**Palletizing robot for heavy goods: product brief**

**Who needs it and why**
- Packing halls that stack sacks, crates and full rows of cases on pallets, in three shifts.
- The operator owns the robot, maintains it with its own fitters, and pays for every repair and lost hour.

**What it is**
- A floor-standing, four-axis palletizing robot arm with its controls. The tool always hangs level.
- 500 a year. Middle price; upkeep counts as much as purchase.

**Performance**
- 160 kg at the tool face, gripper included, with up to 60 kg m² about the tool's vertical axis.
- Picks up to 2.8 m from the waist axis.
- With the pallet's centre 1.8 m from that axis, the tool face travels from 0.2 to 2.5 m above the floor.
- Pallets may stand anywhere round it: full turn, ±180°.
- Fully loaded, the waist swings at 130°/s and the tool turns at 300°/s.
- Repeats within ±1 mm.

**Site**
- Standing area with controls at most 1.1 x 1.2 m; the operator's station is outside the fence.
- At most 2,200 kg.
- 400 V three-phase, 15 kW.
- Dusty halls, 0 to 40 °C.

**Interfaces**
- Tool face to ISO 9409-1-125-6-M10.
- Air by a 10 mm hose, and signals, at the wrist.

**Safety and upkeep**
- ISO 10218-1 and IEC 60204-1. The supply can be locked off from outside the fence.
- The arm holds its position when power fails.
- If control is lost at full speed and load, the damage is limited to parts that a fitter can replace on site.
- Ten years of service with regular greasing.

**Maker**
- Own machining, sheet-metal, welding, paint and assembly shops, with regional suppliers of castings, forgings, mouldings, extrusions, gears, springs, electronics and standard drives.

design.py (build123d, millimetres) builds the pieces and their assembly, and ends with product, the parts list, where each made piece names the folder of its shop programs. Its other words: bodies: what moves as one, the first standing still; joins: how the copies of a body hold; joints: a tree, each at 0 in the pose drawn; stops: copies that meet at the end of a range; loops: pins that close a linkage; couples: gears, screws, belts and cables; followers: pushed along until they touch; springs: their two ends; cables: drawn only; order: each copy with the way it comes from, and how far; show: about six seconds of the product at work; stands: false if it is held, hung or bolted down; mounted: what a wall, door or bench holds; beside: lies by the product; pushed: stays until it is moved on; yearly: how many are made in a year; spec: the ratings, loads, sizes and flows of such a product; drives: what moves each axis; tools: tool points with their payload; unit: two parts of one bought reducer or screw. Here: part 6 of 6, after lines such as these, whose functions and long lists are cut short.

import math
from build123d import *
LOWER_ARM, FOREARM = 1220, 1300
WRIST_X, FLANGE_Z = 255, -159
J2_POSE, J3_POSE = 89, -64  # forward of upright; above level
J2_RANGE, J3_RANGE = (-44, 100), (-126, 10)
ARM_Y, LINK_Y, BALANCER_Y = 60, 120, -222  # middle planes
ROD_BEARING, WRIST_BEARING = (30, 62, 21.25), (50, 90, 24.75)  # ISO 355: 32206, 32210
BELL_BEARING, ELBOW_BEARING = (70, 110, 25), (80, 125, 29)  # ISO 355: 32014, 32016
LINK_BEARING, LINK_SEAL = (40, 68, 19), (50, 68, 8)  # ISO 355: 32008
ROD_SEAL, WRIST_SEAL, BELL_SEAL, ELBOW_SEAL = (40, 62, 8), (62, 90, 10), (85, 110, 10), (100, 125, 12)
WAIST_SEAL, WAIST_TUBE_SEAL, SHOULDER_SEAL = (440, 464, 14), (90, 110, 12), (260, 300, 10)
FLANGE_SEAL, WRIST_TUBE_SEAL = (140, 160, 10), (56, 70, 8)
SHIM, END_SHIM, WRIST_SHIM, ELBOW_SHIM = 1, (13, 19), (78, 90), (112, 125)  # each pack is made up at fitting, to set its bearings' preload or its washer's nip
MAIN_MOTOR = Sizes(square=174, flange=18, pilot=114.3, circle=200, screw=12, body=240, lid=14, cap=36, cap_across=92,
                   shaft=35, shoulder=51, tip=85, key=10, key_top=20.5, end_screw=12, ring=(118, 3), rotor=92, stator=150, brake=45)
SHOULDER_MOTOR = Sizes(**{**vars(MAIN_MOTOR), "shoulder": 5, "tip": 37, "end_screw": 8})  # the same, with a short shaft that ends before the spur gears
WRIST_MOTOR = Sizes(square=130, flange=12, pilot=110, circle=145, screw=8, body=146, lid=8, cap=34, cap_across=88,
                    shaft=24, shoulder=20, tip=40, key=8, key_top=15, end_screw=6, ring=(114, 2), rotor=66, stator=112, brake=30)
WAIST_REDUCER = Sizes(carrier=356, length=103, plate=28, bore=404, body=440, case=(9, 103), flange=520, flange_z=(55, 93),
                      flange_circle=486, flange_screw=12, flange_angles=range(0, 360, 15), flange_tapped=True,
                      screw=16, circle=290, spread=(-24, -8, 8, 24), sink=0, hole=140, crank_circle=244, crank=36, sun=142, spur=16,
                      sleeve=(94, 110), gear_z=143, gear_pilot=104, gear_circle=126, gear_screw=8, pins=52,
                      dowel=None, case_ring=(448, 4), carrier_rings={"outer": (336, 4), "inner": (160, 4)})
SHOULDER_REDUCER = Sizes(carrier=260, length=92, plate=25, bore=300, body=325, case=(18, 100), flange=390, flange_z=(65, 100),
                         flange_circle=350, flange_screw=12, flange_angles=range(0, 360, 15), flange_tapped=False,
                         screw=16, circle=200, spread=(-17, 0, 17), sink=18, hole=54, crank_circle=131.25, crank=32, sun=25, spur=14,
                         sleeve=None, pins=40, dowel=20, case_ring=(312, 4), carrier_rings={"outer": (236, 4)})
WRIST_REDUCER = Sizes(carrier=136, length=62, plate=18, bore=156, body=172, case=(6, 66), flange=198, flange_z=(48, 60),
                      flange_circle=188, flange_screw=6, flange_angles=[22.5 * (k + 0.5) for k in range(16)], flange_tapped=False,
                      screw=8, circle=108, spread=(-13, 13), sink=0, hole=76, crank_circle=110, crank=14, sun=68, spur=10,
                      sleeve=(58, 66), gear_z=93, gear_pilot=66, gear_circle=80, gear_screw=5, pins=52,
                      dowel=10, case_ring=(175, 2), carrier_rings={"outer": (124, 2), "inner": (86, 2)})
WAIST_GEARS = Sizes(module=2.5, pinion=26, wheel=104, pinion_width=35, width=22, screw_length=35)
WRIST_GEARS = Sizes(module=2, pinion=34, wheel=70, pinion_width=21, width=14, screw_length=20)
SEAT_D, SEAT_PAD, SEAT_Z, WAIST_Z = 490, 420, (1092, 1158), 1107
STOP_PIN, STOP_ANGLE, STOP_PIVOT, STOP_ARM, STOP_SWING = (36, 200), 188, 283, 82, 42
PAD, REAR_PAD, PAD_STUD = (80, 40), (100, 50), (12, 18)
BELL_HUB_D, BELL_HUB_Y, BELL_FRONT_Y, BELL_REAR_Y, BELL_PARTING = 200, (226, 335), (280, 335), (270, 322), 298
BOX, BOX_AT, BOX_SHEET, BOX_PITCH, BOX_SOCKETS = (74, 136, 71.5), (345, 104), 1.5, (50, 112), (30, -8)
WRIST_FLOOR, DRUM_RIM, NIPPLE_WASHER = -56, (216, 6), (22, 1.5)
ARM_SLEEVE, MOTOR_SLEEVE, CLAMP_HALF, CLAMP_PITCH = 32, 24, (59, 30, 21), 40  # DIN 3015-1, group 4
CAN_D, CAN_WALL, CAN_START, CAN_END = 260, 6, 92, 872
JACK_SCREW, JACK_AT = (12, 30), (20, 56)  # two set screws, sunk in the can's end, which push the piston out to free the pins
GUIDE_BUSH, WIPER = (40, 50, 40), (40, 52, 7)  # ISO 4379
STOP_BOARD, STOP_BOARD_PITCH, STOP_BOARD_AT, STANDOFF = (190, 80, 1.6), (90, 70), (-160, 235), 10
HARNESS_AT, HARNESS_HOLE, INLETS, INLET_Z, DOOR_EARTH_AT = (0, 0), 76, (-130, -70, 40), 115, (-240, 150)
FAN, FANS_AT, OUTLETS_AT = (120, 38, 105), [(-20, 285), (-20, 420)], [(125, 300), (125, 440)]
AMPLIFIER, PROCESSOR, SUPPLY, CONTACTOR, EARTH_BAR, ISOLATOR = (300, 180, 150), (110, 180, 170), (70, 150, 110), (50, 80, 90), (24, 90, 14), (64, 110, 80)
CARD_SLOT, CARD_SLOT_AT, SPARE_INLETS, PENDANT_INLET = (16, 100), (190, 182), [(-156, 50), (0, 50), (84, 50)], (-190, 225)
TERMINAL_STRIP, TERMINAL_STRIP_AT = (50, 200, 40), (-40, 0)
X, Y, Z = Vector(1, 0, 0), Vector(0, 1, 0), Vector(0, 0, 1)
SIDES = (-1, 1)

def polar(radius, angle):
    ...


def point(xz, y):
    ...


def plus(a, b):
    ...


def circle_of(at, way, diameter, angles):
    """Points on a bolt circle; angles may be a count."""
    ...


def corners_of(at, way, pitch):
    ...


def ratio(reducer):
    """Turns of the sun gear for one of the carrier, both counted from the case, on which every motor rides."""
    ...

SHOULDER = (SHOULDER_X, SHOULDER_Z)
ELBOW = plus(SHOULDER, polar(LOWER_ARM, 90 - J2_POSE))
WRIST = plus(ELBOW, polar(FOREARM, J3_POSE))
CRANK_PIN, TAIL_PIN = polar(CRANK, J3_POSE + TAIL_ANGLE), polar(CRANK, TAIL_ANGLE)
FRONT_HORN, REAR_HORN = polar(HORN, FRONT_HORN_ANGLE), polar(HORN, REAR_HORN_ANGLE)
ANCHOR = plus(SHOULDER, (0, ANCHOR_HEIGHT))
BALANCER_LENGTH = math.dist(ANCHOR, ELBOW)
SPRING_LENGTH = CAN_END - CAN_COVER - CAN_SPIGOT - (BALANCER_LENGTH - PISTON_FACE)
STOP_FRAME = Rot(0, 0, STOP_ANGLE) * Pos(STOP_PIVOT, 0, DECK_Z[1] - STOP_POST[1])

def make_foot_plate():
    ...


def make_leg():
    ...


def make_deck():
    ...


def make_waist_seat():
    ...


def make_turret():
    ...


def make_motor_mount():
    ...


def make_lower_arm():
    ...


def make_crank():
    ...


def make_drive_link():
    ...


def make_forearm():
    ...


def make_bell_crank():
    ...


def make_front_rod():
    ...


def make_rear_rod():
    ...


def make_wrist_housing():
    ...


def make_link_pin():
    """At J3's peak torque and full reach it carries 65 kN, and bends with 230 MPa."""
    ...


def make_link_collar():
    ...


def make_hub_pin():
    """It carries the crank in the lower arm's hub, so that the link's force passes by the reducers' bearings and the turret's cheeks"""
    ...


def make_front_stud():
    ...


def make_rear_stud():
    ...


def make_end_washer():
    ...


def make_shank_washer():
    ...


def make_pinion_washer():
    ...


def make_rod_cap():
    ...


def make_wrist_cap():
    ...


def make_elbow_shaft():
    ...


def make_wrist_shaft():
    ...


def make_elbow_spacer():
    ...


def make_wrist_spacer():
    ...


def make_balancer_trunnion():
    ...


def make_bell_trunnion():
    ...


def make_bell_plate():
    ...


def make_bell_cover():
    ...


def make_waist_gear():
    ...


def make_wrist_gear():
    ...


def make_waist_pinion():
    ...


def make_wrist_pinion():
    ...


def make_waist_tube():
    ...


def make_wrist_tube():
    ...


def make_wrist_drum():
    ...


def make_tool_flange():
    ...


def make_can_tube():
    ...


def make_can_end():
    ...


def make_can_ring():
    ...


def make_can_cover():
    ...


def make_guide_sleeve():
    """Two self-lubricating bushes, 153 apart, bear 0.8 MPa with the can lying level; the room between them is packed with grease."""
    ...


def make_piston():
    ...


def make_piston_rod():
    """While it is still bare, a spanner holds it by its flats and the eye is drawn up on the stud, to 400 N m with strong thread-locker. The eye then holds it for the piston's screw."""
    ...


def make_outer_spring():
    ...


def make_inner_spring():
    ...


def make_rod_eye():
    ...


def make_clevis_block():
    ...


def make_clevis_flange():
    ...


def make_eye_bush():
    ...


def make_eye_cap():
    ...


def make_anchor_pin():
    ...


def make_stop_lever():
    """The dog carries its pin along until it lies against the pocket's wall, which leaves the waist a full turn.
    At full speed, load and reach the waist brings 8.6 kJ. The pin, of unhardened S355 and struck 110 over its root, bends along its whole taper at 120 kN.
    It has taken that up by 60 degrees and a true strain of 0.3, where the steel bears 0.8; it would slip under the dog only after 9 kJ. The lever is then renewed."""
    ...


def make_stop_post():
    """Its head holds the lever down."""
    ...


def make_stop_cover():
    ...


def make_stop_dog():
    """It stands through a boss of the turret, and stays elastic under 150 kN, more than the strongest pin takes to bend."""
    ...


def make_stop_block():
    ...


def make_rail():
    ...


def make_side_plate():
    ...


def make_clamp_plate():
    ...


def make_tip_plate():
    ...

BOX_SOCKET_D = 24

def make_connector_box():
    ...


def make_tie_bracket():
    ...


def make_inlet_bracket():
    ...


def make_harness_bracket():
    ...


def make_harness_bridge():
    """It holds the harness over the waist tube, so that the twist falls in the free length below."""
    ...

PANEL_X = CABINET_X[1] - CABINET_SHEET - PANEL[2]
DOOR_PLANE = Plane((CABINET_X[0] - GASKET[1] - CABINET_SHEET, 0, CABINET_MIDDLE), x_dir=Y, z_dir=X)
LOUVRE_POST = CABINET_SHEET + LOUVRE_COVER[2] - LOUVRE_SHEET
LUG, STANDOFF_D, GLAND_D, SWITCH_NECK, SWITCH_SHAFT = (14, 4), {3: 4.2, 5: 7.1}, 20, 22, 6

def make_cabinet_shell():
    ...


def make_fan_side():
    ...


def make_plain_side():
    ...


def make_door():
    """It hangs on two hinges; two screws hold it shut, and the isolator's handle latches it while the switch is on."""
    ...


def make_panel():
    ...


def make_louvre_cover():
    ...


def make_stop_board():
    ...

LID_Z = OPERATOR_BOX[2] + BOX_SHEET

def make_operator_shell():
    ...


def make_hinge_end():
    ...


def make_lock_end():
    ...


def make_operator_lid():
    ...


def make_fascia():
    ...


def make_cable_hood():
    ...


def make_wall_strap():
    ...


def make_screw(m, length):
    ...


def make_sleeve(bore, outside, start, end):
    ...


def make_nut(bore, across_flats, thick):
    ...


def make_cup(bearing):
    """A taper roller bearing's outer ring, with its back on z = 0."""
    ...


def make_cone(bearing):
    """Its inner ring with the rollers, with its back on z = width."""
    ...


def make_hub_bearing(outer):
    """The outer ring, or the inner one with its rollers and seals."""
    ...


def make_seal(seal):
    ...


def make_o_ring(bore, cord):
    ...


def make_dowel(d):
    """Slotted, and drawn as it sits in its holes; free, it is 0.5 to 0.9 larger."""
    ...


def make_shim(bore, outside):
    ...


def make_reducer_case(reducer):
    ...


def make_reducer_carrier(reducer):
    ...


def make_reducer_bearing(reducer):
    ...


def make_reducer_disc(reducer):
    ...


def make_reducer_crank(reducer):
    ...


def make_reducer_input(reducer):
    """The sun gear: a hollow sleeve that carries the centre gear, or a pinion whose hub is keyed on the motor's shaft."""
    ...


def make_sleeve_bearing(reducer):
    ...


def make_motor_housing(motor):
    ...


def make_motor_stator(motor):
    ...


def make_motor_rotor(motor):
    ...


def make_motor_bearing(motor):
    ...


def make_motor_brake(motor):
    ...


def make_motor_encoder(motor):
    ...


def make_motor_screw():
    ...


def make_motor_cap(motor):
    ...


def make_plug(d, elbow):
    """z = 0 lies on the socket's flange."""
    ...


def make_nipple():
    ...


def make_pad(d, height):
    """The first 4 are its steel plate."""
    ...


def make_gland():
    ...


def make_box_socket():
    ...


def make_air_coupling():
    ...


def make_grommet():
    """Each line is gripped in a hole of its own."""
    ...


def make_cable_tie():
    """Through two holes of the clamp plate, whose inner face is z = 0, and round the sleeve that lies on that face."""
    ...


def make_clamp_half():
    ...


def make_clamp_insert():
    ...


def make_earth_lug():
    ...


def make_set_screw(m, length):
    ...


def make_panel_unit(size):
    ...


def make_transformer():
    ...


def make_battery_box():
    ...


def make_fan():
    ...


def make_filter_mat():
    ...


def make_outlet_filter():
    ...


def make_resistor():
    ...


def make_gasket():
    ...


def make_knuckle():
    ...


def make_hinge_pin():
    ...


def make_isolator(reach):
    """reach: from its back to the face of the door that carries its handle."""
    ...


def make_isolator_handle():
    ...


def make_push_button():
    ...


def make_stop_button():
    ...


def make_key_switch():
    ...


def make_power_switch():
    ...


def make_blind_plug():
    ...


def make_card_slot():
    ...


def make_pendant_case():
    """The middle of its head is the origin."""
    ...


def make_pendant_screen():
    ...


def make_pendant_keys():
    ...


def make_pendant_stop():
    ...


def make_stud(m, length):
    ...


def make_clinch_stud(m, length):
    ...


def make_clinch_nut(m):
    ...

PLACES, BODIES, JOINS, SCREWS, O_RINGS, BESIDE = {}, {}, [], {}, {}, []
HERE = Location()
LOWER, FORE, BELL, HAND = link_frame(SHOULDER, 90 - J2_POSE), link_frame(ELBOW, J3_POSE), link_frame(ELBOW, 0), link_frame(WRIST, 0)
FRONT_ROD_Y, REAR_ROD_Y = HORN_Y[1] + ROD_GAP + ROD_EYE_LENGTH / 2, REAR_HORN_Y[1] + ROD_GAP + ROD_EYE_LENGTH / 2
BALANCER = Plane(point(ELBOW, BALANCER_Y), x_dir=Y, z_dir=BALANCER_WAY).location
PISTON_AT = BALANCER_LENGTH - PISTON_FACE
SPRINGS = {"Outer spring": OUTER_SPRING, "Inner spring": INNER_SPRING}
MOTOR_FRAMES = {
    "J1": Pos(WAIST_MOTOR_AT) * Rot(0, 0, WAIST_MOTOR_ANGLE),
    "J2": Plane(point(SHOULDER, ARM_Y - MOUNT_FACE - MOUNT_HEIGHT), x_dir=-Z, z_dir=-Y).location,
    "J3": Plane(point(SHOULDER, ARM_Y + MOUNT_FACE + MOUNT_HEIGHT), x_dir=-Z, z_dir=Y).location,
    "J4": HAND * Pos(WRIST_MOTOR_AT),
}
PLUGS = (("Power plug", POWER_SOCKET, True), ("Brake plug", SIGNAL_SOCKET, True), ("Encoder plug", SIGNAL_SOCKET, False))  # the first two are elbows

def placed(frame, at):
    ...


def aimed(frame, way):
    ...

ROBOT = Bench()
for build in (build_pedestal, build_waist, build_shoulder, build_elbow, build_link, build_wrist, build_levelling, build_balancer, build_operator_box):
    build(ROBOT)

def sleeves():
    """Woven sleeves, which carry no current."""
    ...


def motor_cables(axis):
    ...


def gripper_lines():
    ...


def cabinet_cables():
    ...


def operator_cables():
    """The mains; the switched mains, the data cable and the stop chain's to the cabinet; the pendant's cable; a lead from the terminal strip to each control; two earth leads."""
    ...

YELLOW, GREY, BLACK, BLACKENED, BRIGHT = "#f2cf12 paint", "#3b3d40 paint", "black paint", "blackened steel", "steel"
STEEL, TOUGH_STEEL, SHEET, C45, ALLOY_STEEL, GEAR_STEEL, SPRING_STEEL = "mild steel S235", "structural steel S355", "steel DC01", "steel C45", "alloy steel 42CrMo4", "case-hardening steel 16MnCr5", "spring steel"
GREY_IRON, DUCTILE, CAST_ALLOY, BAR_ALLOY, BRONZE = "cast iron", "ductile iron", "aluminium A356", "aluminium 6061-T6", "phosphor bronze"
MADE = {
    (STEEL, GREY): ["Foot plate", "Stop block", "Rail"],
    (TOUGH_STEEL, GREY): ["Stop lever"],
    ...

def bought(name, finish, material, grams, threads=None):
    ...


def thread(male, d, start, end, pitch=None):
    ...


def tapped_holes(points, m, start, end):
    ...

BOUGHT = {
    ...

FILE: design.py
    "Grease plug": bought("taper screw plug M10 with sealing coat", BLACKENED, STEEL, 5, [thread(True, 10, (0, 0, 0), (0, 0, -10))]),
    **{name: bought(f"urethane buffer {d} x {height}, 95 Shore A, on a steel plate with M12 stud", "black rubber", "TPU", grams, [thread(True, PAD_STUD[0], (0, 0, 0), (0, 0, -PAD_STUD[1]))])
       for name, (d, height), grams in (("Stop pad", PAD, 390), ("Rear pad", REAR_PAD, 700))},
    "Gland": bought("cable gland M20x1.5", "black plastic", "PA6", 12, [thread(True, GLAND_D, (0, 0, 0), (0, 0, -15), 1.5)]),
    "Gland nut": {"bought": "ISO4035 M20x1.5"},
    "Box socket": bought("bulkhead socket M24x1.5", "#2a2c2a paint", BAR_ALLOY, 35, [thread(True, BOX_SOCKET_D, (0, 0, 0), (0, 0, -22), 1.5)]),
    "Air coupling": bought("push-in bulkhead union M24x1.5 for 10 mm hose, 10 bar", "nickel", "brass C360", 60, [thread(True, BOX_SOCKET_D, (0, 0, 0), (0, 0, -22), 1.5)]),
    "Socket nut": bought("lock nut M24x1.5", "nickel", "brass C360", 8, [thread(False, BOX_SOCKET_D, (0, 0, 0), (0, 0, 4), 1.5)]),
    "Grommet": bought(f"split cable grommet with strain relief, 16 lines, for a {HARNESS_HOLE} hole", "black rubber", "rubber EPDM", 60),
    "Cable tie": bought("cable tie 4.8 x 200", "white plastic", "PA6", 2),
    "Clamp half": bought(f"half of a split clamp DIN 3015-1, group 4, for {ARM_SLEEVE}", "black plastic", "PP", 20),
    "Clamp insert": bought(f"slit insert {ARM_SLEEVE} for a clamp, which grips five lines and takes the ends of their sleeves", "black rubber", "rubber EPDM", 16),
    "Nipple washer": bought("plastic washer 6.4 x {} x {}".format(*NIPPLE_WASHER), "white plastic", "PA6", 1),
    "Earth lug": bought("ring terminal M6 for 6 mm2", "tin", "copper", 3),
    "Earth bar": bought("earth bar, six terminals of 10 mm2", "brass", "brass C360", 180),
    "Standoff M3": {"bought": f"STANDOFF M3x{STANDOFF}"},
    "Standoff M5": {"bought": f"STANDOFF M5x{LOUVRE_POST:g}"},
    "Box spacer": bought("spacer sleeve 8 x 4.3 x 70", "zinc steel", STEEL, 20),
    "Jack screw": {"bought": "ISO4026 M{}x{}".format(*JACK_SCREW)},
    "Rod stud": {"bought": "ROD M20x60"},  # class 10.9
    "Servo amplifier": bought("four-axis servo amplifier 200 V, 3 x 160 A + 40 A peak, with brake outputs, gate-off input and braking chopper", "#d8b616 plastic", "PC-ABS V0", 9500),
    "Braking resistor": bought("braking resistor 6 ohm 1.5 kW in an earthed guard, with thermostat", GREY, SHEET, 4500),
    "Processor unit": bought("robot control computer 24 V 60 W", "#d8b616 plastic", "PC-ABS V0", 3200),
    "Power supply": bought("power supply 200 V to 24 V 10 A with fuse", "aluminium", BAR_ALLOY, 1100),
    "Contactor": bought("contactor 3 poles 50 A with mirror contact, coil 24 V", "grey plastic", "PA6 V0", 550),
    "Transformer": bought("three-phase autotransformer 400 V to 200 V 15 kVA with fuses and thermal cut-out", "dark grey paint", STEEL, 52000),
    "Battery box": bought("battery box for four D cells, 6 V, with 1 A fuse and blocking diode", "black plastic", "ABS", 1500),
    "Fan": bought("fan 120 x 38, 24 V 6 W", "black plastic", "PBT-GF30", 300, tapped_holes(corners_of((0, 0, 0), Z, (FAN[2], FAN[2])), 4, 0, FAN[1])),
    "Filter mat": bought("filter mat of open foam, G3, 30 thick", "black rubber", "foam", 110),
    "Outlet filter": bought("outlet filter for a 120 fan, IP54", "black plastic", "ABS V0", 70, tapped_holes(corners_of((0, 0, 0), Z, (FAN[2], FAN[2])), 4, 0, 10)),
    "Door gasket": bought("self-adhesive foam strip 12 x 5", "black rubber", "foam", 25),
    **{f"Hinge {part}": bought("weld-on hinge 14 x 80 with loose pin", GREY, STEEL, grams) for part, grams in (("knuckle", 45), ("pin", 28))},
    "Isolator": bought("isolator 3 poles with 25 A breaker, terminal shrouds, earth terminal and door shaft", "grey plastic", "PA6 V0", 650),
    "Main switch": bought("main switch 3 poles 400 V 40 A, load-breaking, with terminal shrouds, earth terminal and door shaft", "grey plastic", "PA6 V0", 520),
    **{name: bought(sold_as, finish, "PA6", grams, [thread(True, SWITCH_NECK, (0, 0, 0), (0, 0, -14), 1.5)]) for name, sold_as, finish, grams in (
        ("Isolator handle", "door-coupling handle, lockable, which latches the door while it is on", "black plastic", 90),
        ("Stop button", "emergency stop button 22, latching, two positive-break contacts, 24 V 2 A", "#c8202a plastic", 60),
        ("Push button", "push button 22, changeover contact, 24 V 2 A", "grey plastic", 30),
        ("Key switch", "key-operated cam switch 22, auto and teach, five changeover contacts, 24 V 2 A", "nickel", 60),
        ("Power switch", "door-coupling handle of the main switch, with plate, which takes a padlock in off and latches the lid while it is on", "black plastic", 110))},
    "Switch nut": bought("lock nut M22x1.5", "black plastic", "PA6", 3, [thread(False, SWITCH_NECK, (0, 0, 0), (0, 0, 5), 1.5)]),
    "Stop collar": bought("yellow collar 60 for a stop button", "#f2cf12 plastic", "PC", 3),
    "Blind plug": bought("blind plug M20x1.5", "black plastic", "PA6", 6, [thread(True, GLAND_D, (0, 0, 0), (0, 0, -14), 1.5)]),
    "Card slot": bought("memory card reader 5 V for a panel", "black plastic", "ABS", 150, tapped_holes(circle_of((0, 0, 0), Z, CARD_SLOT[1] + 20, (90, 270)), 4, 0, 12)),
    "Terminal strip": bought("terminal strip, 32 poles 1.5 mm2", "grey plastic", "PA6 V0", 300),
    **{f"Pendant {part}": bought("teach pendant 24 V with stop button, three-position enabling switch and a reset key with a hard-wired changeover contact", finish, "PC-ABS V0", grams)
       for part, finish, grams in (("case", "#2e3033 plastic", 1100), ("screen", "#4a5350 plastic", 120), ("keys", "#9fbcd6 plastic", 60), ("stop", "#c8202a plastic", 20))},
}


def copies(name, piece):
    return [place * piece for place in PLACES[name]]


if __name__ == "__main__":
    assembly = Compound(children=[
        *copies("Foot plate", make_foot_plate()),  # Foot plate
        *copies("Leg", make_leg()),  # Leg
        *copies("Deck", make_deck()),  # Deck
        *copies("Waist seat", make_waist_seat()),  # Waist seat
        *copies("Turret", make_turret()),  # Turret
        *copies("Motor mount", make_motor_mount()),  # Motor mount
        *copies("Lower arm", make_lower_arm()),  # Lower arm
        *copies("Crank", make_crank()),  # Crank
        *copies("Drive link", make_drive_link()),  # Drive link
        *copies("Forearm", make_forearm()),  # Forearm
        *copies("Bell crank", make_bell_crank()),  # Bell crank
        *copies("Front rod", make_front_rod()),  # Front rod
        *copies("Rear rod", make_rear_rod()),  # Rear rod
        *copies("Wrist housing", make_wrist_housing()),  # Wrist housing
        *copies("Link pin", make_link_pin()),  # Link pin
        *copies("Link collar", make_link_collar()),  # Link collar
        *copies("Hub pin", make_hub_pin()),  # Hub pin
        *copies("Front stud", make_front_stud()),  # Front stud
        *copies("Rear stud", make_rear_stud()),  # Rear stud
        *copies("End washer", make_end_washer()),  # End washer
        *copies("Shank washer", make_shank_washer()),  # Shank washer
        *copies("Pinion washer", make_pinion_washer()),  # Pinion washer

        *copies("Rod cap", make_rod_cap()),  # Rod cap
        *copies("Wrist cap", make_wrist_cap()),  # Wrist cap
        *copies("Elbow shaft", make_elbow_shaft()),  # Elbow shaft
        *copies("Wrist shaft", make_wrist_shaft()),  # Wrist shaft
        *copies("Elbow spacer", make_elbow_spacer()),  # Elbow spacer
        *copies("Wrist spacer", make_wrist_spacer()),  # Wrist spacer
        *copies("Balancer trunnion", make_balancer_trunnion()),  # Balancer trunnion
        *copies("Bell trunnion", make_bell_trunnion()),  # Bell trunnion
        *copies("Bell plate", make_bell_plate()),  # Bell plate
        *copies("Bell cover", make_bell_cover()),  # Bell cover
        *copies("Waist gear", make_waist_gear()),  # Waist gear
        *copies("Wrist gear", make_wrist_gear()),  # Wrist gear
        *copies("Waist pinion", make_waist_pinion()),  # Waist pinion
        *copies("Wrist pinion", make_wrist_pinion()),  # Wrist pinion
        *copies("Waist tube", make_waist_tube()),  # Waist tube
        *copies("Wrist tube", make_wrist_tube()),  # Wrist tube
        *copies("Wrist drum", make_wrist_drum()),  # Wrist drum
        *copies("Tool flange", make_tool_flange()),  # Tool flange
        *copies("Can tube", make_can_tube()),  # Can tube
        *copies("Can end", make_can_end()),  # Can end
        *copies("Can ring", make_can_ring()),  # Can ring
        *copies("Can cover", make_can_cover()),  # Can cover
        *copies("Guide sleeve", make_guide_sleeve()),  # Guide sleeve
        *copies("Guide bush", make_sleeve(*GUIDE_BUSH[:2], 0, GUIDE_BUSH[2])),  # Guide bush
        *copies("Rod wiper", make_seal(WIPER)),  # Rod wiper
        *copies("Piston", make_piston()),  # Piston
        *copies("Piston rod", make_piston_rod()),  # Piston rod
        *copies("Outer spring", make_outer_spring()),  # Outer spring
        *copies("Inner spring", make_inner_spring()),  # Inner spring
        *copies("Rod eye", make_rod_eye()),  # Rod eye
        *copies("Clevis block", make_clevis_block()),  # Clevis block
        *copies("Clevis flange", make_clevis_flange()),  # Clevis flange
        *copies("Eye bush", make_eye_bush()),  # Eye bush
        *copies("Eye cap", make_eye_cap()),  # Eye cap
        *copies("Anchor pin", make_anchor_pin()),  # Anchor pin
        *copies("Stop lever", make_stop_lever()),  # Stop lever
        *copies("Stop post", make_stop_post()),  # Stop post
        *copies("Stop cover", make_stop_cover()),  # Stop cover
        *copies("Stop dog", make_stop_dog()),  # Stop dog
        *copies("Stop block", make_stop_block()),  # Stop block
        *copies("Rail", make_rail()),  # Rail
        *copies("Side plate", make_side_plate()),  # Side plate
        *copies("Clamp plate", make_clamp_plate()),  # Clamp plate
        *copies("Connector box", make_connector_box()),  # Connector box
        *copies("Tip plate", make_tip_plate()),  # Tip plate
        *copies("Tie bracket", make_tie_bracket()),  # Tie bracket
        *copies("Harness bracket", make_harness_bracket()),  # Harness bracket
        *copies("Harness bridge", make_harness_bridge()),  # Harness bridge
        *copies("Cabinet shell", make_cabinet_shell()),  # Cabinet shell
        *copies("Fan side", make_fan_side()),  # Fan side
        *copies("Plain side", make_plain_side()),  # Plain side
        *copies("Door", make_door()),  # Door
        *copies("Panel", make_panel()),  # Panel
        *copies("Louvre cover", make_louvre_cover()),  # Louvre cover
        *copies("Inlet bracket", make_inlet_bracket()),  # Inlet bracket
        *copies("Operator shell", make_operator_shell()),  # Operator shell
        *copies("Hinge end", make_hinge_end()),  # Hinge end
        *copies("Lock end", make_lock_end()),  # Lock end
        *copies("Operator lid", make_operator_lid()),  # Operator lid
        *copies("Fascia", make_fascia()),  # Fascia
        *copies("Cable hood", make_cable_hood()),  # Cable hood
        *copies("Wall strap", make_wall_strap()),  # Wall strap
        *copies("Stop board", make_stop_board()),  # Stop board
        *copies("Waist reducer case", make_reducer_case(WAIST_REDUCER)),  # Waist reducer case
        *copies("Waist reducer carrier", make_reducer_carrier(WAIST_REDUCER)),  # Waist reducer carrier
        *copies("Waist reducer bearing", make_reducer_bearing(WAIST_REDUCER)),  # Waist reducer bearing
        *copies("Waist reducer disc", make_reducer_disc(WAIST_REDUCER)),  # Waist reducer disc
        *copies("Waist reducer crankshaft", make_reducer_crank(WAIST_REDUCER)),  # Waist reducer crankshaft
        *copies("Waist reducer sleeve", make_reducer_input(WAIST_REDUCER)),  # Waist reducer sleeve
        *copies("Waist sleeve bearing", make_sleeve_bearing(WAIST_REDUCER)),  # Waist sleeve bearing
        *copies("Shoulder reducer case", make_reducer_case(SHOULDER_REDUCER)),  # Shoulder reducer case
        *copies("Shoulder reducer carrier", make_reducer_carrier(SHOULDER_REDUCER)),  # Shoulder reducer carrier
        *copies("Shoulder reducer bearing", make_reducer_bearing(SHOULDER_REDUCER)),  # Shoulder reducer bearing
        *copies("Shoulder reducer disc", make_reducer_disc(SHOULDER_REDUCER)),  # Shoulder reducer disc
        *copies("Shoulder reducer crankshaft", make_reducer_crank(SHOULDER_REDUCER)),  # Shoulder reducer crankshaft
        *copies("Shoulder reducer sun", make_reducer_input(SHOULDER_REDUCER)),  # Shoulder reducer sun
        *copies("Shoulder reducer seal", make_seal(SHOULDER_SEAL)),  # Shoulder reducer seal
        *copies("Wrist reducer case", make_reducer_case(WRIST_REDUCER)),  # Wrist reducer case
        *copies("Wrist reducer carrier", make_reducer_carrier(WRIST_REDUCER)),  # Wrist reducer carrier
        *copies("Wrist reducer bearing", make_reducer_bearing(WRIST_REDUCER)),  # Wrist reducer bearing
        *copies("Wrist reducer disc", make_reducer_disc(WRIST_REDUCER)),  # Wrist reducer disc
        *copies("Wrist reducer crankshaft", make_reducer_crank(WRIST_REDUCER)),  # Wrist reducer crankshaft
        *copies("Wrist reducer sleeve", make_reducer_input(WRIST_REDUCER)),  # Wrist reducer sleeve
        *copies("Wrist sleeve bearing", make_sleeve_bearing(WRIST_REDUCER)),  # Wrist sleeve bearing
        *copies("Main motor housing", make_motor_housing(MAIN_MOTOR)),  # Main motor housing
        *copies("Main motor stator", make_motor_stator(MAIN_MOTOR)),  # Main motor stator
        *copies("Main motor rotor", make_motor_rotor(MAIN_MOTOR)),  # Main motor rotor
        *copies("Main motor bearing", make_motor_bearing(MAIN_MOTOR)),  # Main motor bearing
        *copies("Main motor brake", make_motor_brake(MAIN_MOTOR)),  # Main motor brake
        *copies("Main motor encoder", make_motor_encoder(MAIN_MOTOR)),  # Main motor encoder
        *copies("Main motor cap", make_motor_cap(MAIN_MOTOR)),  # Main motor cap
        *copies("Main motor screw", make_motor_screw()),  # Main motor screw
        *copies("Shoulder motor housing", make_motor_housing(SHOULDER_MOTOR)),  # Shoulder motor housing
        *copies("Shoulder motor stator", make_motor_stator(SHOULDER_MOTOR)),  # Shoulder motor stator
        *copies("Shoulder motor rotor", make_motor_rotor(SHOULDER_MOTOR)),  # Shoulder motor rotor
        *copies("Shoulder motor bearing", make_motor_bearing(SHOULDER_MOTOR)),  # Shoulder motor bearing
        *copies("Shoulder motor brake", make_motor_brake(SHOULDER_MOTOR)),  # Shoulder motor brake
        *copies("Shoulder motor encoder", make_motor_encoder(SHOULDER_MOTOR)),  # Shoulder motor encoder
        *copies("Shoulder motor cap", make_motor_cap(SHOULDER_MOTOR)),  # Shoulder motor cap
        *copies("Shoulder motor screw", make_motor_screw()),  # Shoulder motor screw
        *copies("Wrist motor housing", make_motor_housing(WRIST_MOTOR)),  # Wrist motor housing
        *copies("Wrist motor stator", make_motor_stator(WRIST_MOTOR)),  # Wrist motor stator
        *copies("Wrist motor rotor", make_motor_rotor(WRIST_MOTOR)),  # Wrist motor rotor
        *copies("Wrist motor bearing", make_motor_bearing(WRIST_MOTOR)),  # Wrist motor bearing
        *copies("Wrist motor brake", make_motor_brake(WRIST_MOTOR)),  # Wrist motor brake
        *copies("Wrist motor encoder", make_motor_encoder(WRIST_MOTOR)),  # Wrist motor encoder
        *copies("Wrist motor cap", make_motor_cap(WRIST_MOTOR)),  # Wrist motor cap
        *copies("Wrist motor screw", make_motor_screw()),  # Wrist motor screw
        *copies("Rod bearing cup", make_cup(ROD_BEARING)),  # Rod bearing cup
        *copies("Rod bearing cone", make_cone(ROD_BEARING)),  # Rod bearing cone
        *copies("Wrist bearing cup", make_cup(WRIST_BEARING)),  # Wrist bearing cup
        *copies("Wrist bearing cone", make_cone(WRIST_BEARING)),  # Wrist bearing cone
        *copies("Bell bearing cup", make_cup(BELL_BEARING)),  # Bell bearing cup
        *copies("Bell bearing cone", make_cone(BELL_BEARING)),  # Bell bearing cone
        *copies("Elbow bearing cup", make_cup(ELBOW_BEARING)),  # Elbow bearing cup
        *copies("Elbow bearing cone", make_cone(ELBOW_BEARING)),  # Elbow bearing cone
        *copies("Link bearing cup", make_cup(LINK_BEARING)),  # Link bearing cup
        *copies("Link bearing cone", make_cone(LINK_BEARING)),  # Link bearing cone
        *copies("Hub bearing cup", make_hub_bearing(True)),  # Hub bearing cup
        *copies("Hub bearing cone", make_hub_bearing(False)),  # Hub bearing cone
        *copies("Link seal", make_seal(LINK_SEAL)),  # Link seal
        *copies("Rod seal", make_seal(ROD_SEAL)),  # Rod seal
        *copies("Wrist seal", make_seal(WRIST_SEAL)),  # Wrist seal
        *copies("Bell seal", make_seal(BELL_SEAL)),  # Bell seal
        *copies("Elbow seal", make_seal(ELBOW_SEAL)),  # Elbow seal
        *copies("Waist seal", make_seal(WAIST_SEAL)),  # Waist seal
        *copies("Waist tube seal", make_seal(WAIST_TUBE_SEAL)),  # Waist tube seal
        *copies("Flange seal", make_seal(FLANGE_SEAL)),  # Flange seal
        *copies("Wrist tube seal", make_seal(WRIST_TUBE_SEAL)),  # Wrist tube seal
        *copies("Power plug", make_plug(*PLUGS[0][1:])),  # Power plug
        *copies("Brake plug", make_plug(*PLUGS[1][1:])),  # Brake plug
        *copies("Encoder plug", make_plug(*PLUGS[2][1:])),  # Encoder plug
        *copies("Grease nipple", make_nipple()),  # Grease nipple
        *copies("Stop pad", make_pad(*PAD)),  # Stop pad
        *copies("Rear pad", make_pad(*REAR_PAD)),  # Rear pad
        *copies("Gland", make_gland()),  # Gland
        *copies("Gland nut", make_nut(GLAND_D, 30, 10)),  # Gland nut
        *copies("Box socket", make_box_socket()),  # Box socket
        *copies("Socket nut", make_nut(BOX_SOCKET_D, 29, 4)),  # Socket nut
        *copies("Grommet", make_grommet()),  # Grommet
        *copies("Standoff M3", make_sleeve(3, STANDOFF_D[3], 0, STANDOFF)),  # Standoff M3
        *copies("Standoff M5", make_sleeve(5, STANDOFF_D[5], 0, LOUVRE_POST)),  # Standoff M5
        *copies("Rod stud", make_stud(20, 60)),  # Rod stud
        *copies("Clinch nut M5", make_clinch_nut(5)),  # Clinch nut M5
        *copies("Clinch nut M6", make_clinch_nut(6)),  # Clinch nut M6
        *copies("Clinch stud M5", make_clinch_stud(5, 12)),  # Clinch stud M5
        *copies("Clinch stud M6", make_clinch_stud(6, 12)),  # Clinch stud M6
        *copies("Lock nut M5", make_nut(5, 8, 6.2)),  # Lock nut M5
        *copies("Lock nut M6", make_nut(6, 10, 7)),  # Lock nut M6
        *copies("Dowel 20", make_dowel(SHOULDER_REDUCER.dowel)),  # Dowel 20
        *copies("Dowel 10", make_dowel(WRIST_REDUCER.dowel)),  # Dowel 10
        *copies("End shim", make_shim(*END_SHIM)),  # End shim
        *copies("Wrist shim", make_shim(*WRIST_SHIM)),  # Wrist shim
        *copies("Elbow shim", make_shim(*ELBOW_SHIM)),  # Elbow shim
        *copies("Grease plug", make_set_screw(10, 10)),  # Grease plug
        *copies("Jack screw", make_set_screw(*JACK_SCREW)),  # Jack screw
        *copies("Air coupling", make_air_coupling()),  # Air coupling
        *copies("Cable tie", make_cable_tie()),  # Cable tie
        *copies("Clamp half", make_clamp_half()),  # Clamp half
        *copies("Clamp insert", make_clamp_insert()),  # Clamp insert
        *copies("Nipple washer", make_sleeve(6.4, NIPPLE_WASHER[0], 0, NIPPLE_WASHER[1])),  # Nipple washer
        *copies("Earth lug", make_earth_lug()),  # Earth lug
        *copies("Earth bar", make_panel_unit(EARTH_BAR)),  # Earth bar
        *copies("Box spacer", make_sleeve(4.3, 8, 0, BOX[2] - BOX_SHEET)),  # Box spacer
        *copies("Servo amplifier", make_panel_unit(AMPLIFIER)),  # Servo amplifier
        *copies("Processor unit", make_panel_unit(PROCESSOR)),  # Processor unit
        *copies("Power supply", make_panel_unit(SUPPLY)),  # Power supply
        *copies("Contactor", make_panel_unit(CONTACTOR)),  # Contactor
        *copies("Transformer", make_transformer()),  # Transformer
        *copies("Battery box", make_battery_box()),  # Battery box
        *copies("Fan", make_fan()),  # Fan
        *copies("Isolator", make_isolator(PANEL_X - DOOR_PLANE.origin.X)),  # Isolator
        *copies("Main switch", make_isolator(LID_Z - BOX_SHEET)),  # Main switch
        *copies("Isolator handle", make_isolator_handle()),  # Isolator handle
        *copies("Switch nut", make_nut(SWITCH_NECK, 29, 5)),  # Switch nut
        *copies("Filter mat", make_filter_mat()),  # Filter mat
        *copies("Outlet filter", make_outlet_filter()),  # Outlet filter
        *copies("Braking resistor", make_resistor()),  # Braking resistor
        *copies("Door gasket", make_gasket()),  # Door gasket
        *copies("Hinge knuckle", make_knuckle()),  # Hinge knuckle
        *copies("Hinge pin", make_hinge_pin()),  # Hinge pin
        *copies("Stop button", make_stop_button()),  # Stop button
        *copies("Stop collar", make_sleeve(SWITCH_NECK + 0.5, 60, 0, 1)),  # Stop collar
        *copies("Push button", make_push_button()),  # Push button
        *copies("Key switch", make_key_switch()),  # Key switch
        *copies("Power switch", make_power_switch()),  # Power switch
        *copies("Blind plug", make_blind_plug()),  # Blind plug
        *copies("Card slot", make_card_slot()),  # Card slot
        *copies("Terminal strip", make_panel_unit(TERMINAL_STRIP)),  # Terminal strip
        *copies("Pendant case", make_pendant_case()),  # Pendant case
        *copies("Pendant screen", make_pendant_screen()),  # Pendant screen
        *copies("Pendant keys", make_pendant_keys()),  # Pendant keys
        *copies("Pendant stop", make_pendant_stop()),  # Pendant stop
        *copies("Screw M3x8", make_screw(3, 8)),  # Screw M3x8
        *copies("Screw M4x12", make_screw(4, 12)),  # Screw M4x12
        *copies("Screw M4x16", make_screw(4, 16)),  # Screw M4x16
        *copies("Screw M4x80", make_screw(4, 80)),  # Screw M4x80
        *copies("Screw M5x10", make_screw(5, 10)),  # Screw M5x10
        *copies("Screw M5x16", make_screw(5, 16)),  # Screw M5x16
        *copies("Screw M5x20", make_screw(5, 20)),  # Screw M5x20
        *copies("Screw M5x25", make_screw(5, 25)),  # Screw M5x25
        *copies("Screw M5x30", make_screw(5, 30)),  # Screw M5x30
        *copies("Screw M6x12", make_screw(6, 12)),  # Screw M6x12
        *copies("Screw M6x16", make_screw(6, 16)),  # Screw M6x16
        *copies("Screw M6x20", make_screw(6, 20)),  # Screw M6x20
        *copies("Screw M6x50", make_screw(6, 50)),  # Screw M6x50
        *copies("Screw M6x80", make_screw(6, 80)),  # Screw M6x80
        *copies("Screw M8x20", make_screw(8, 20)),  # Screw M8x20
        *copies("Screw M8x25", make_screw(8, 25)),  # Screw M8x25
        *copies("Screw M8x30", make_screw(8, 30)),  # Screw M8x30
        *copies("Screw M8x35", make_screw(8, 35)),  # Screw M8x35
        *copies("Screw M10x25", make_screw(10, 25)),  # Screw M10x25
        *copies("Screw M10x35", make_screw(10, 35)),  # Screw M10x35
        *copies("Screw M10x70", make_screw(10, 70)),  # Screw M10x70
        *copies("Screw M12x30", make_screw(12, 30)),  # Screw M12x30
        *copies("Screw M12x35", make_screw(12, 35)),  # Screw M12x35
        *copies("Screw M12x40", make_screw(12, 40)),  # Screw M12x40
        *copies("Screw M12x50", make_screw(12, 50)),  # Screw M12x50
        *copies("Screw M12x60", make_screw(12, 60)),  # Screw M12x60
        *copies("Screw M12x80", make_screw(12, 80)),  # Screw M12x80
        *copies("Screw M16x45", make_screw(16, 45)),  # Screw M16x45
        *copies("Screw M16x60", make_screw(16, 60)),  # Screw M16x60
        *copies("Screw M16x75", make_screw(16, 75)),  # Screw M16x75
        *copies("Screw M16x100", make_screw(16, 100)),  # Screw M16x100
        *copies("Screw M20x50", make_screw(20, 50)),  # Screw M20x50
        *copies("Screw M20x160", make_screw(20, 160)),  # Screw M20x160
        *copies("O-ring 56x1.5", make_o_ring(56, 1.5)),  # O-ring 56x1.5
        *copies("O-ring 86x2", make_o_ring(86, 2)),  # O-ring 86x2
        *copies("O-ring 90x1.5", make_o_ring(90, 1.5)),  # O-ring 90x1.5
        *copies("O-ring 114x2", make_o_ring(114, 2)),  # O-ring 114x2
        *copies("O-ring 118x3", make_o_ring(118, 3)),  # O-ring 118x3
        *copies("O-ring 124x2", make_o_ring(124, 2)),  # O-ring 124x2
        *copies("O-ring 160x4", make_o_ring(160, 4)),  # O-ring 160x4
        *copies("O-ring 175x2", make_o_ring(175, 2)),  # O-ring 175x2
        *copies("O-ring 236x4", make_o_ring(236, 4)),  # O-ring 236x4
        *copies("O-ring 312x4", make_o_ring(312, 4)),  # O-ring 312x4
        *copies("O-ring 336x4", make_o_ring(336, 4)),  # O-ring 336x4
        *copies("O-ring 448x4", make_o_ring(448, 4)),  # O-ring 448x4
    ])


def hinge(name, on_body, moves, at, axis, **more):
    return {"name": name, "type": "hinge", "on": on_body, "moves": moves, "at": placed(HERE, at), "axis": aimed(HERE, axis), **more}


def pin(first, second, xz, y):
    return {"between": [first, second], "at": placed(HERE, point(xz, y)), "axis": [0, 1, 0]}


def drive(joint, motor, number, rated, peak, speed):
    return {"joint": joint, "by": [f"{motor} stator-{number}", f"{motor} rotor-{number}"], "rated": rated, "peak": peak, "speed": speed, "brake": True}


def geared(axis, name, reducer, gears, sense):
    return [{"follows": f"{axis} sleeve", "drive": axis, "ratio": sense * ratio(reducer), "between": [f"{name} reducer sleeve-1", f"{name} reducer crankshaft-1"], "unit": True},
            {"follows": f"{axis} rotor", "drive": f"{axis} sleeve", "ratio": -gears.wheel / gears.pinion, "between": [f"{name} pinion-1", f"{name} gear-1"]}]


# The controller also keeps the angle between the arms within 20 and 165 degrees
# 2 degrees past each end of its range, the turret's dog has laid the stop lever against its pocket's wall; the lower arm and the crank meet their pads after half a degree.
# An axis is mastered with its two dots in line (lower arm upright, forearm level), and then to the encoder's own index.
STROKE = [round(BALANCER_LENGTH - math.dist(ANCHOR, plus(SHOULDER, polar(LOWER_ARM, 90 - a))) + spare) for a, spare in ((J2_RANGE[1], -1), (0, 1))]
FLANGE_AT = placed(HAND, (WRIST_X, 0, FLANGE_Z))
product = {
    "name": "Four-axis palletizing robot, 160 kg",
    "yearly": 500,
    "pieces": {**{name: {"folder": name.lower().replace(" ", "_"), "material": material, "finish": finish} for (material, finish), names in MADE.items() for name in names}, **BOUGHT},
    "bodies": BODIES,
    "joins": JOINS,
    "joints": [
        hinge("J1", "pedestal", "turret", (0, 0, WAIST_Z), Z, range=[-180, 180]),
        hinge("J2", "turret", "lower arm", point(SHOULDER, ARM_Y), Y, range=[a - J2_POSE for a in J2_RANGE], after={"J3": 39}),
        hinge("J3", "turret", "crank", point(SHOULDER, ARM_Y), -Y, range=[a - J3_POSE for a in J3_RANGE], after={"J2": -27}),
        hinge("elbow", "lower arm", "forearm", point(ELBOW, ARM_Y), Y),
        hinge("crank pin", "crank", "link", point(plus(SHOULDER, CRANK_PIN), LINK_Y), Y),
        hinge("bell", "lower arm", "bell crank", point(ELBOW, BELL_PARTING), Y),
        hinge("rear rod pin", "turret", "rear rod", point(plus(SHOULDER, REAR_HORN), REAR_ROD_Y), Y),
        hinge("front rod pin", "bell crank", "front rod", point(plus(ELBOW, FRONT_HORN), FRONT_ROD_Y), Y),
        hinge("wrist pivot", "forearm", "wrist", point(WRIST, ARM_Y), Y),
        hinge("J4", "wrist", "flange", FLANGE_AT, Z, range=[-270, 270]),
        hinge("anchor", "turret", "piston", point(ANCHOR, BALANCER_Y), Y),
        {"name": "stroke", "type": "slide", "on": "piston", "moves": "can", "at": placed(BALANCER, (0, 0, CAN_END)), "axis": aimed(BALANCER, Z), "range": STROKE},
        hinge("stop swing", "pedestal", "stop lever", STOP_FRAME.position, Z, range=[-STOP_SWING, STOP_SWING]),
        hinge("J1 sleeve", "turret", "J1 sleeve", (0, 0, WAIST_Z), Z),
        hinge("J4 sleeve", "wrist", "J4 sleeve", FLANGE_AT, Z),
        *(hinge(f"{axis} rotor", "wrist" if axis == "J4" else "turret", f"{axis} rotor", frame.position, aimed(frame, Z)) for axis, frame in MOTOR_FRAMES.items()),
    ],
    "stops": [{"joint": "stop swing", "at": s * STOP_SWING, "between": ["Stop lever-1", "Deck-1"]} for s in SIDES],
    "followers": [{"joint": "stop swing", "between": ["Stop lever-1", "Stop dog-1"], "pushed": True}],
    "loops": [pin("link", "forearm", plus(ELBOW, CRANK_PIN), LINK_Y), pin("rear rod", "bell crank", plus(ELBOW, REAR_HORN), REAR_ROD_Y),
              pin("front rod", "wrist", plus(WRIST, FRONT_HORN), FRONT_ROD_Y), pin("can", "lower arm", ELBOW, BALANCER_Y)],

    "couples": [*geared("J1", "Waist", WAIST_REDUCER, WAIST_GEARS, -1), *geared("J4", "Wrist", WRIST_REDUCER, WRIST_GEARS, 1),
                *({"follows": f"{axis} rotor", "drive": axis, "ratio": -ratio(SHOULDER_REDUCER), "unit": True,
                   "between": [f"Shoulder reducer sun-{k + 1}", f"Shoulder reducer crankshaft-{3 * k + 1}"]} for k, axis in enumerate(("J2", "J3")))],
    # Rated: the motor's torque times the ratio, less the gearing's losses. Weight and payload ask 2600 N m of J3, and of J2 6500, of which the balancer leaves 3500 at most.
    # Rated is the stall torque, which a motor holds for good. Lifting the rated load at top speed takes 7 to 8 kW for under a second, which lies within its peak.
    "drives": [drive("J1", "Main motor", 1, 3100, 7800, 130), drive("J2", "Shoulder motor", 1, 4400, 11000, 130),
               drive("J3", "Shoulder motor", 2, 4400, 11000, 135), drive("J4", "Wrist motor", 1, 490, 1200, 300)],
    "tools": [{"on": "Tool flange-1", "at": FLANGE_AT, "payload_kg": 160}],
    "springs": [{"copy": f"{name}-1", "from": ["piston", placed(BALANCER, (0, 0, PISTON_AT + spring.step))], "to": ["can", placed(BALANCER, (0, 0, PISTON_AT + SPRING_LENGTH - spring.step))]}
                for name, spring in SPRINGS.items()],
    "cables": [*(c for axis in MOTOR_FRAMES for c in motor_cables(axis)), *gripper_lines(), *sleeves(), *cabinet_cables(), *operator_cables()],
    "order": ROBOT.steps,
    "show": [{"move": {"J2": -60, "J3": 45}, "seconds": 1.2},
             {"move": {"J1": 100, "J4": -190}, "seconds": 1.1},
             {"move": {"J2": -35, "J3": 5}, "seconds": 0.8},
             {"move": {"J2": -80, "J3": 55}, "seconds": 0.9},
             {"move": {"J1": 0, "J4": 90}, "seconds": 1.1},
             {"move": {"J2": 0, "J3": 0, "J4": 0}, "seconds": 1.2}],
    "stands": False,
    "mounted": ["Foot plate-1"],
    "beside": BESIDE,
    "spec": {"grams": 1940000, "volts": 400, "watts": 15000, "mates": [["Tool flange-1", "PCD 125"]]},
}
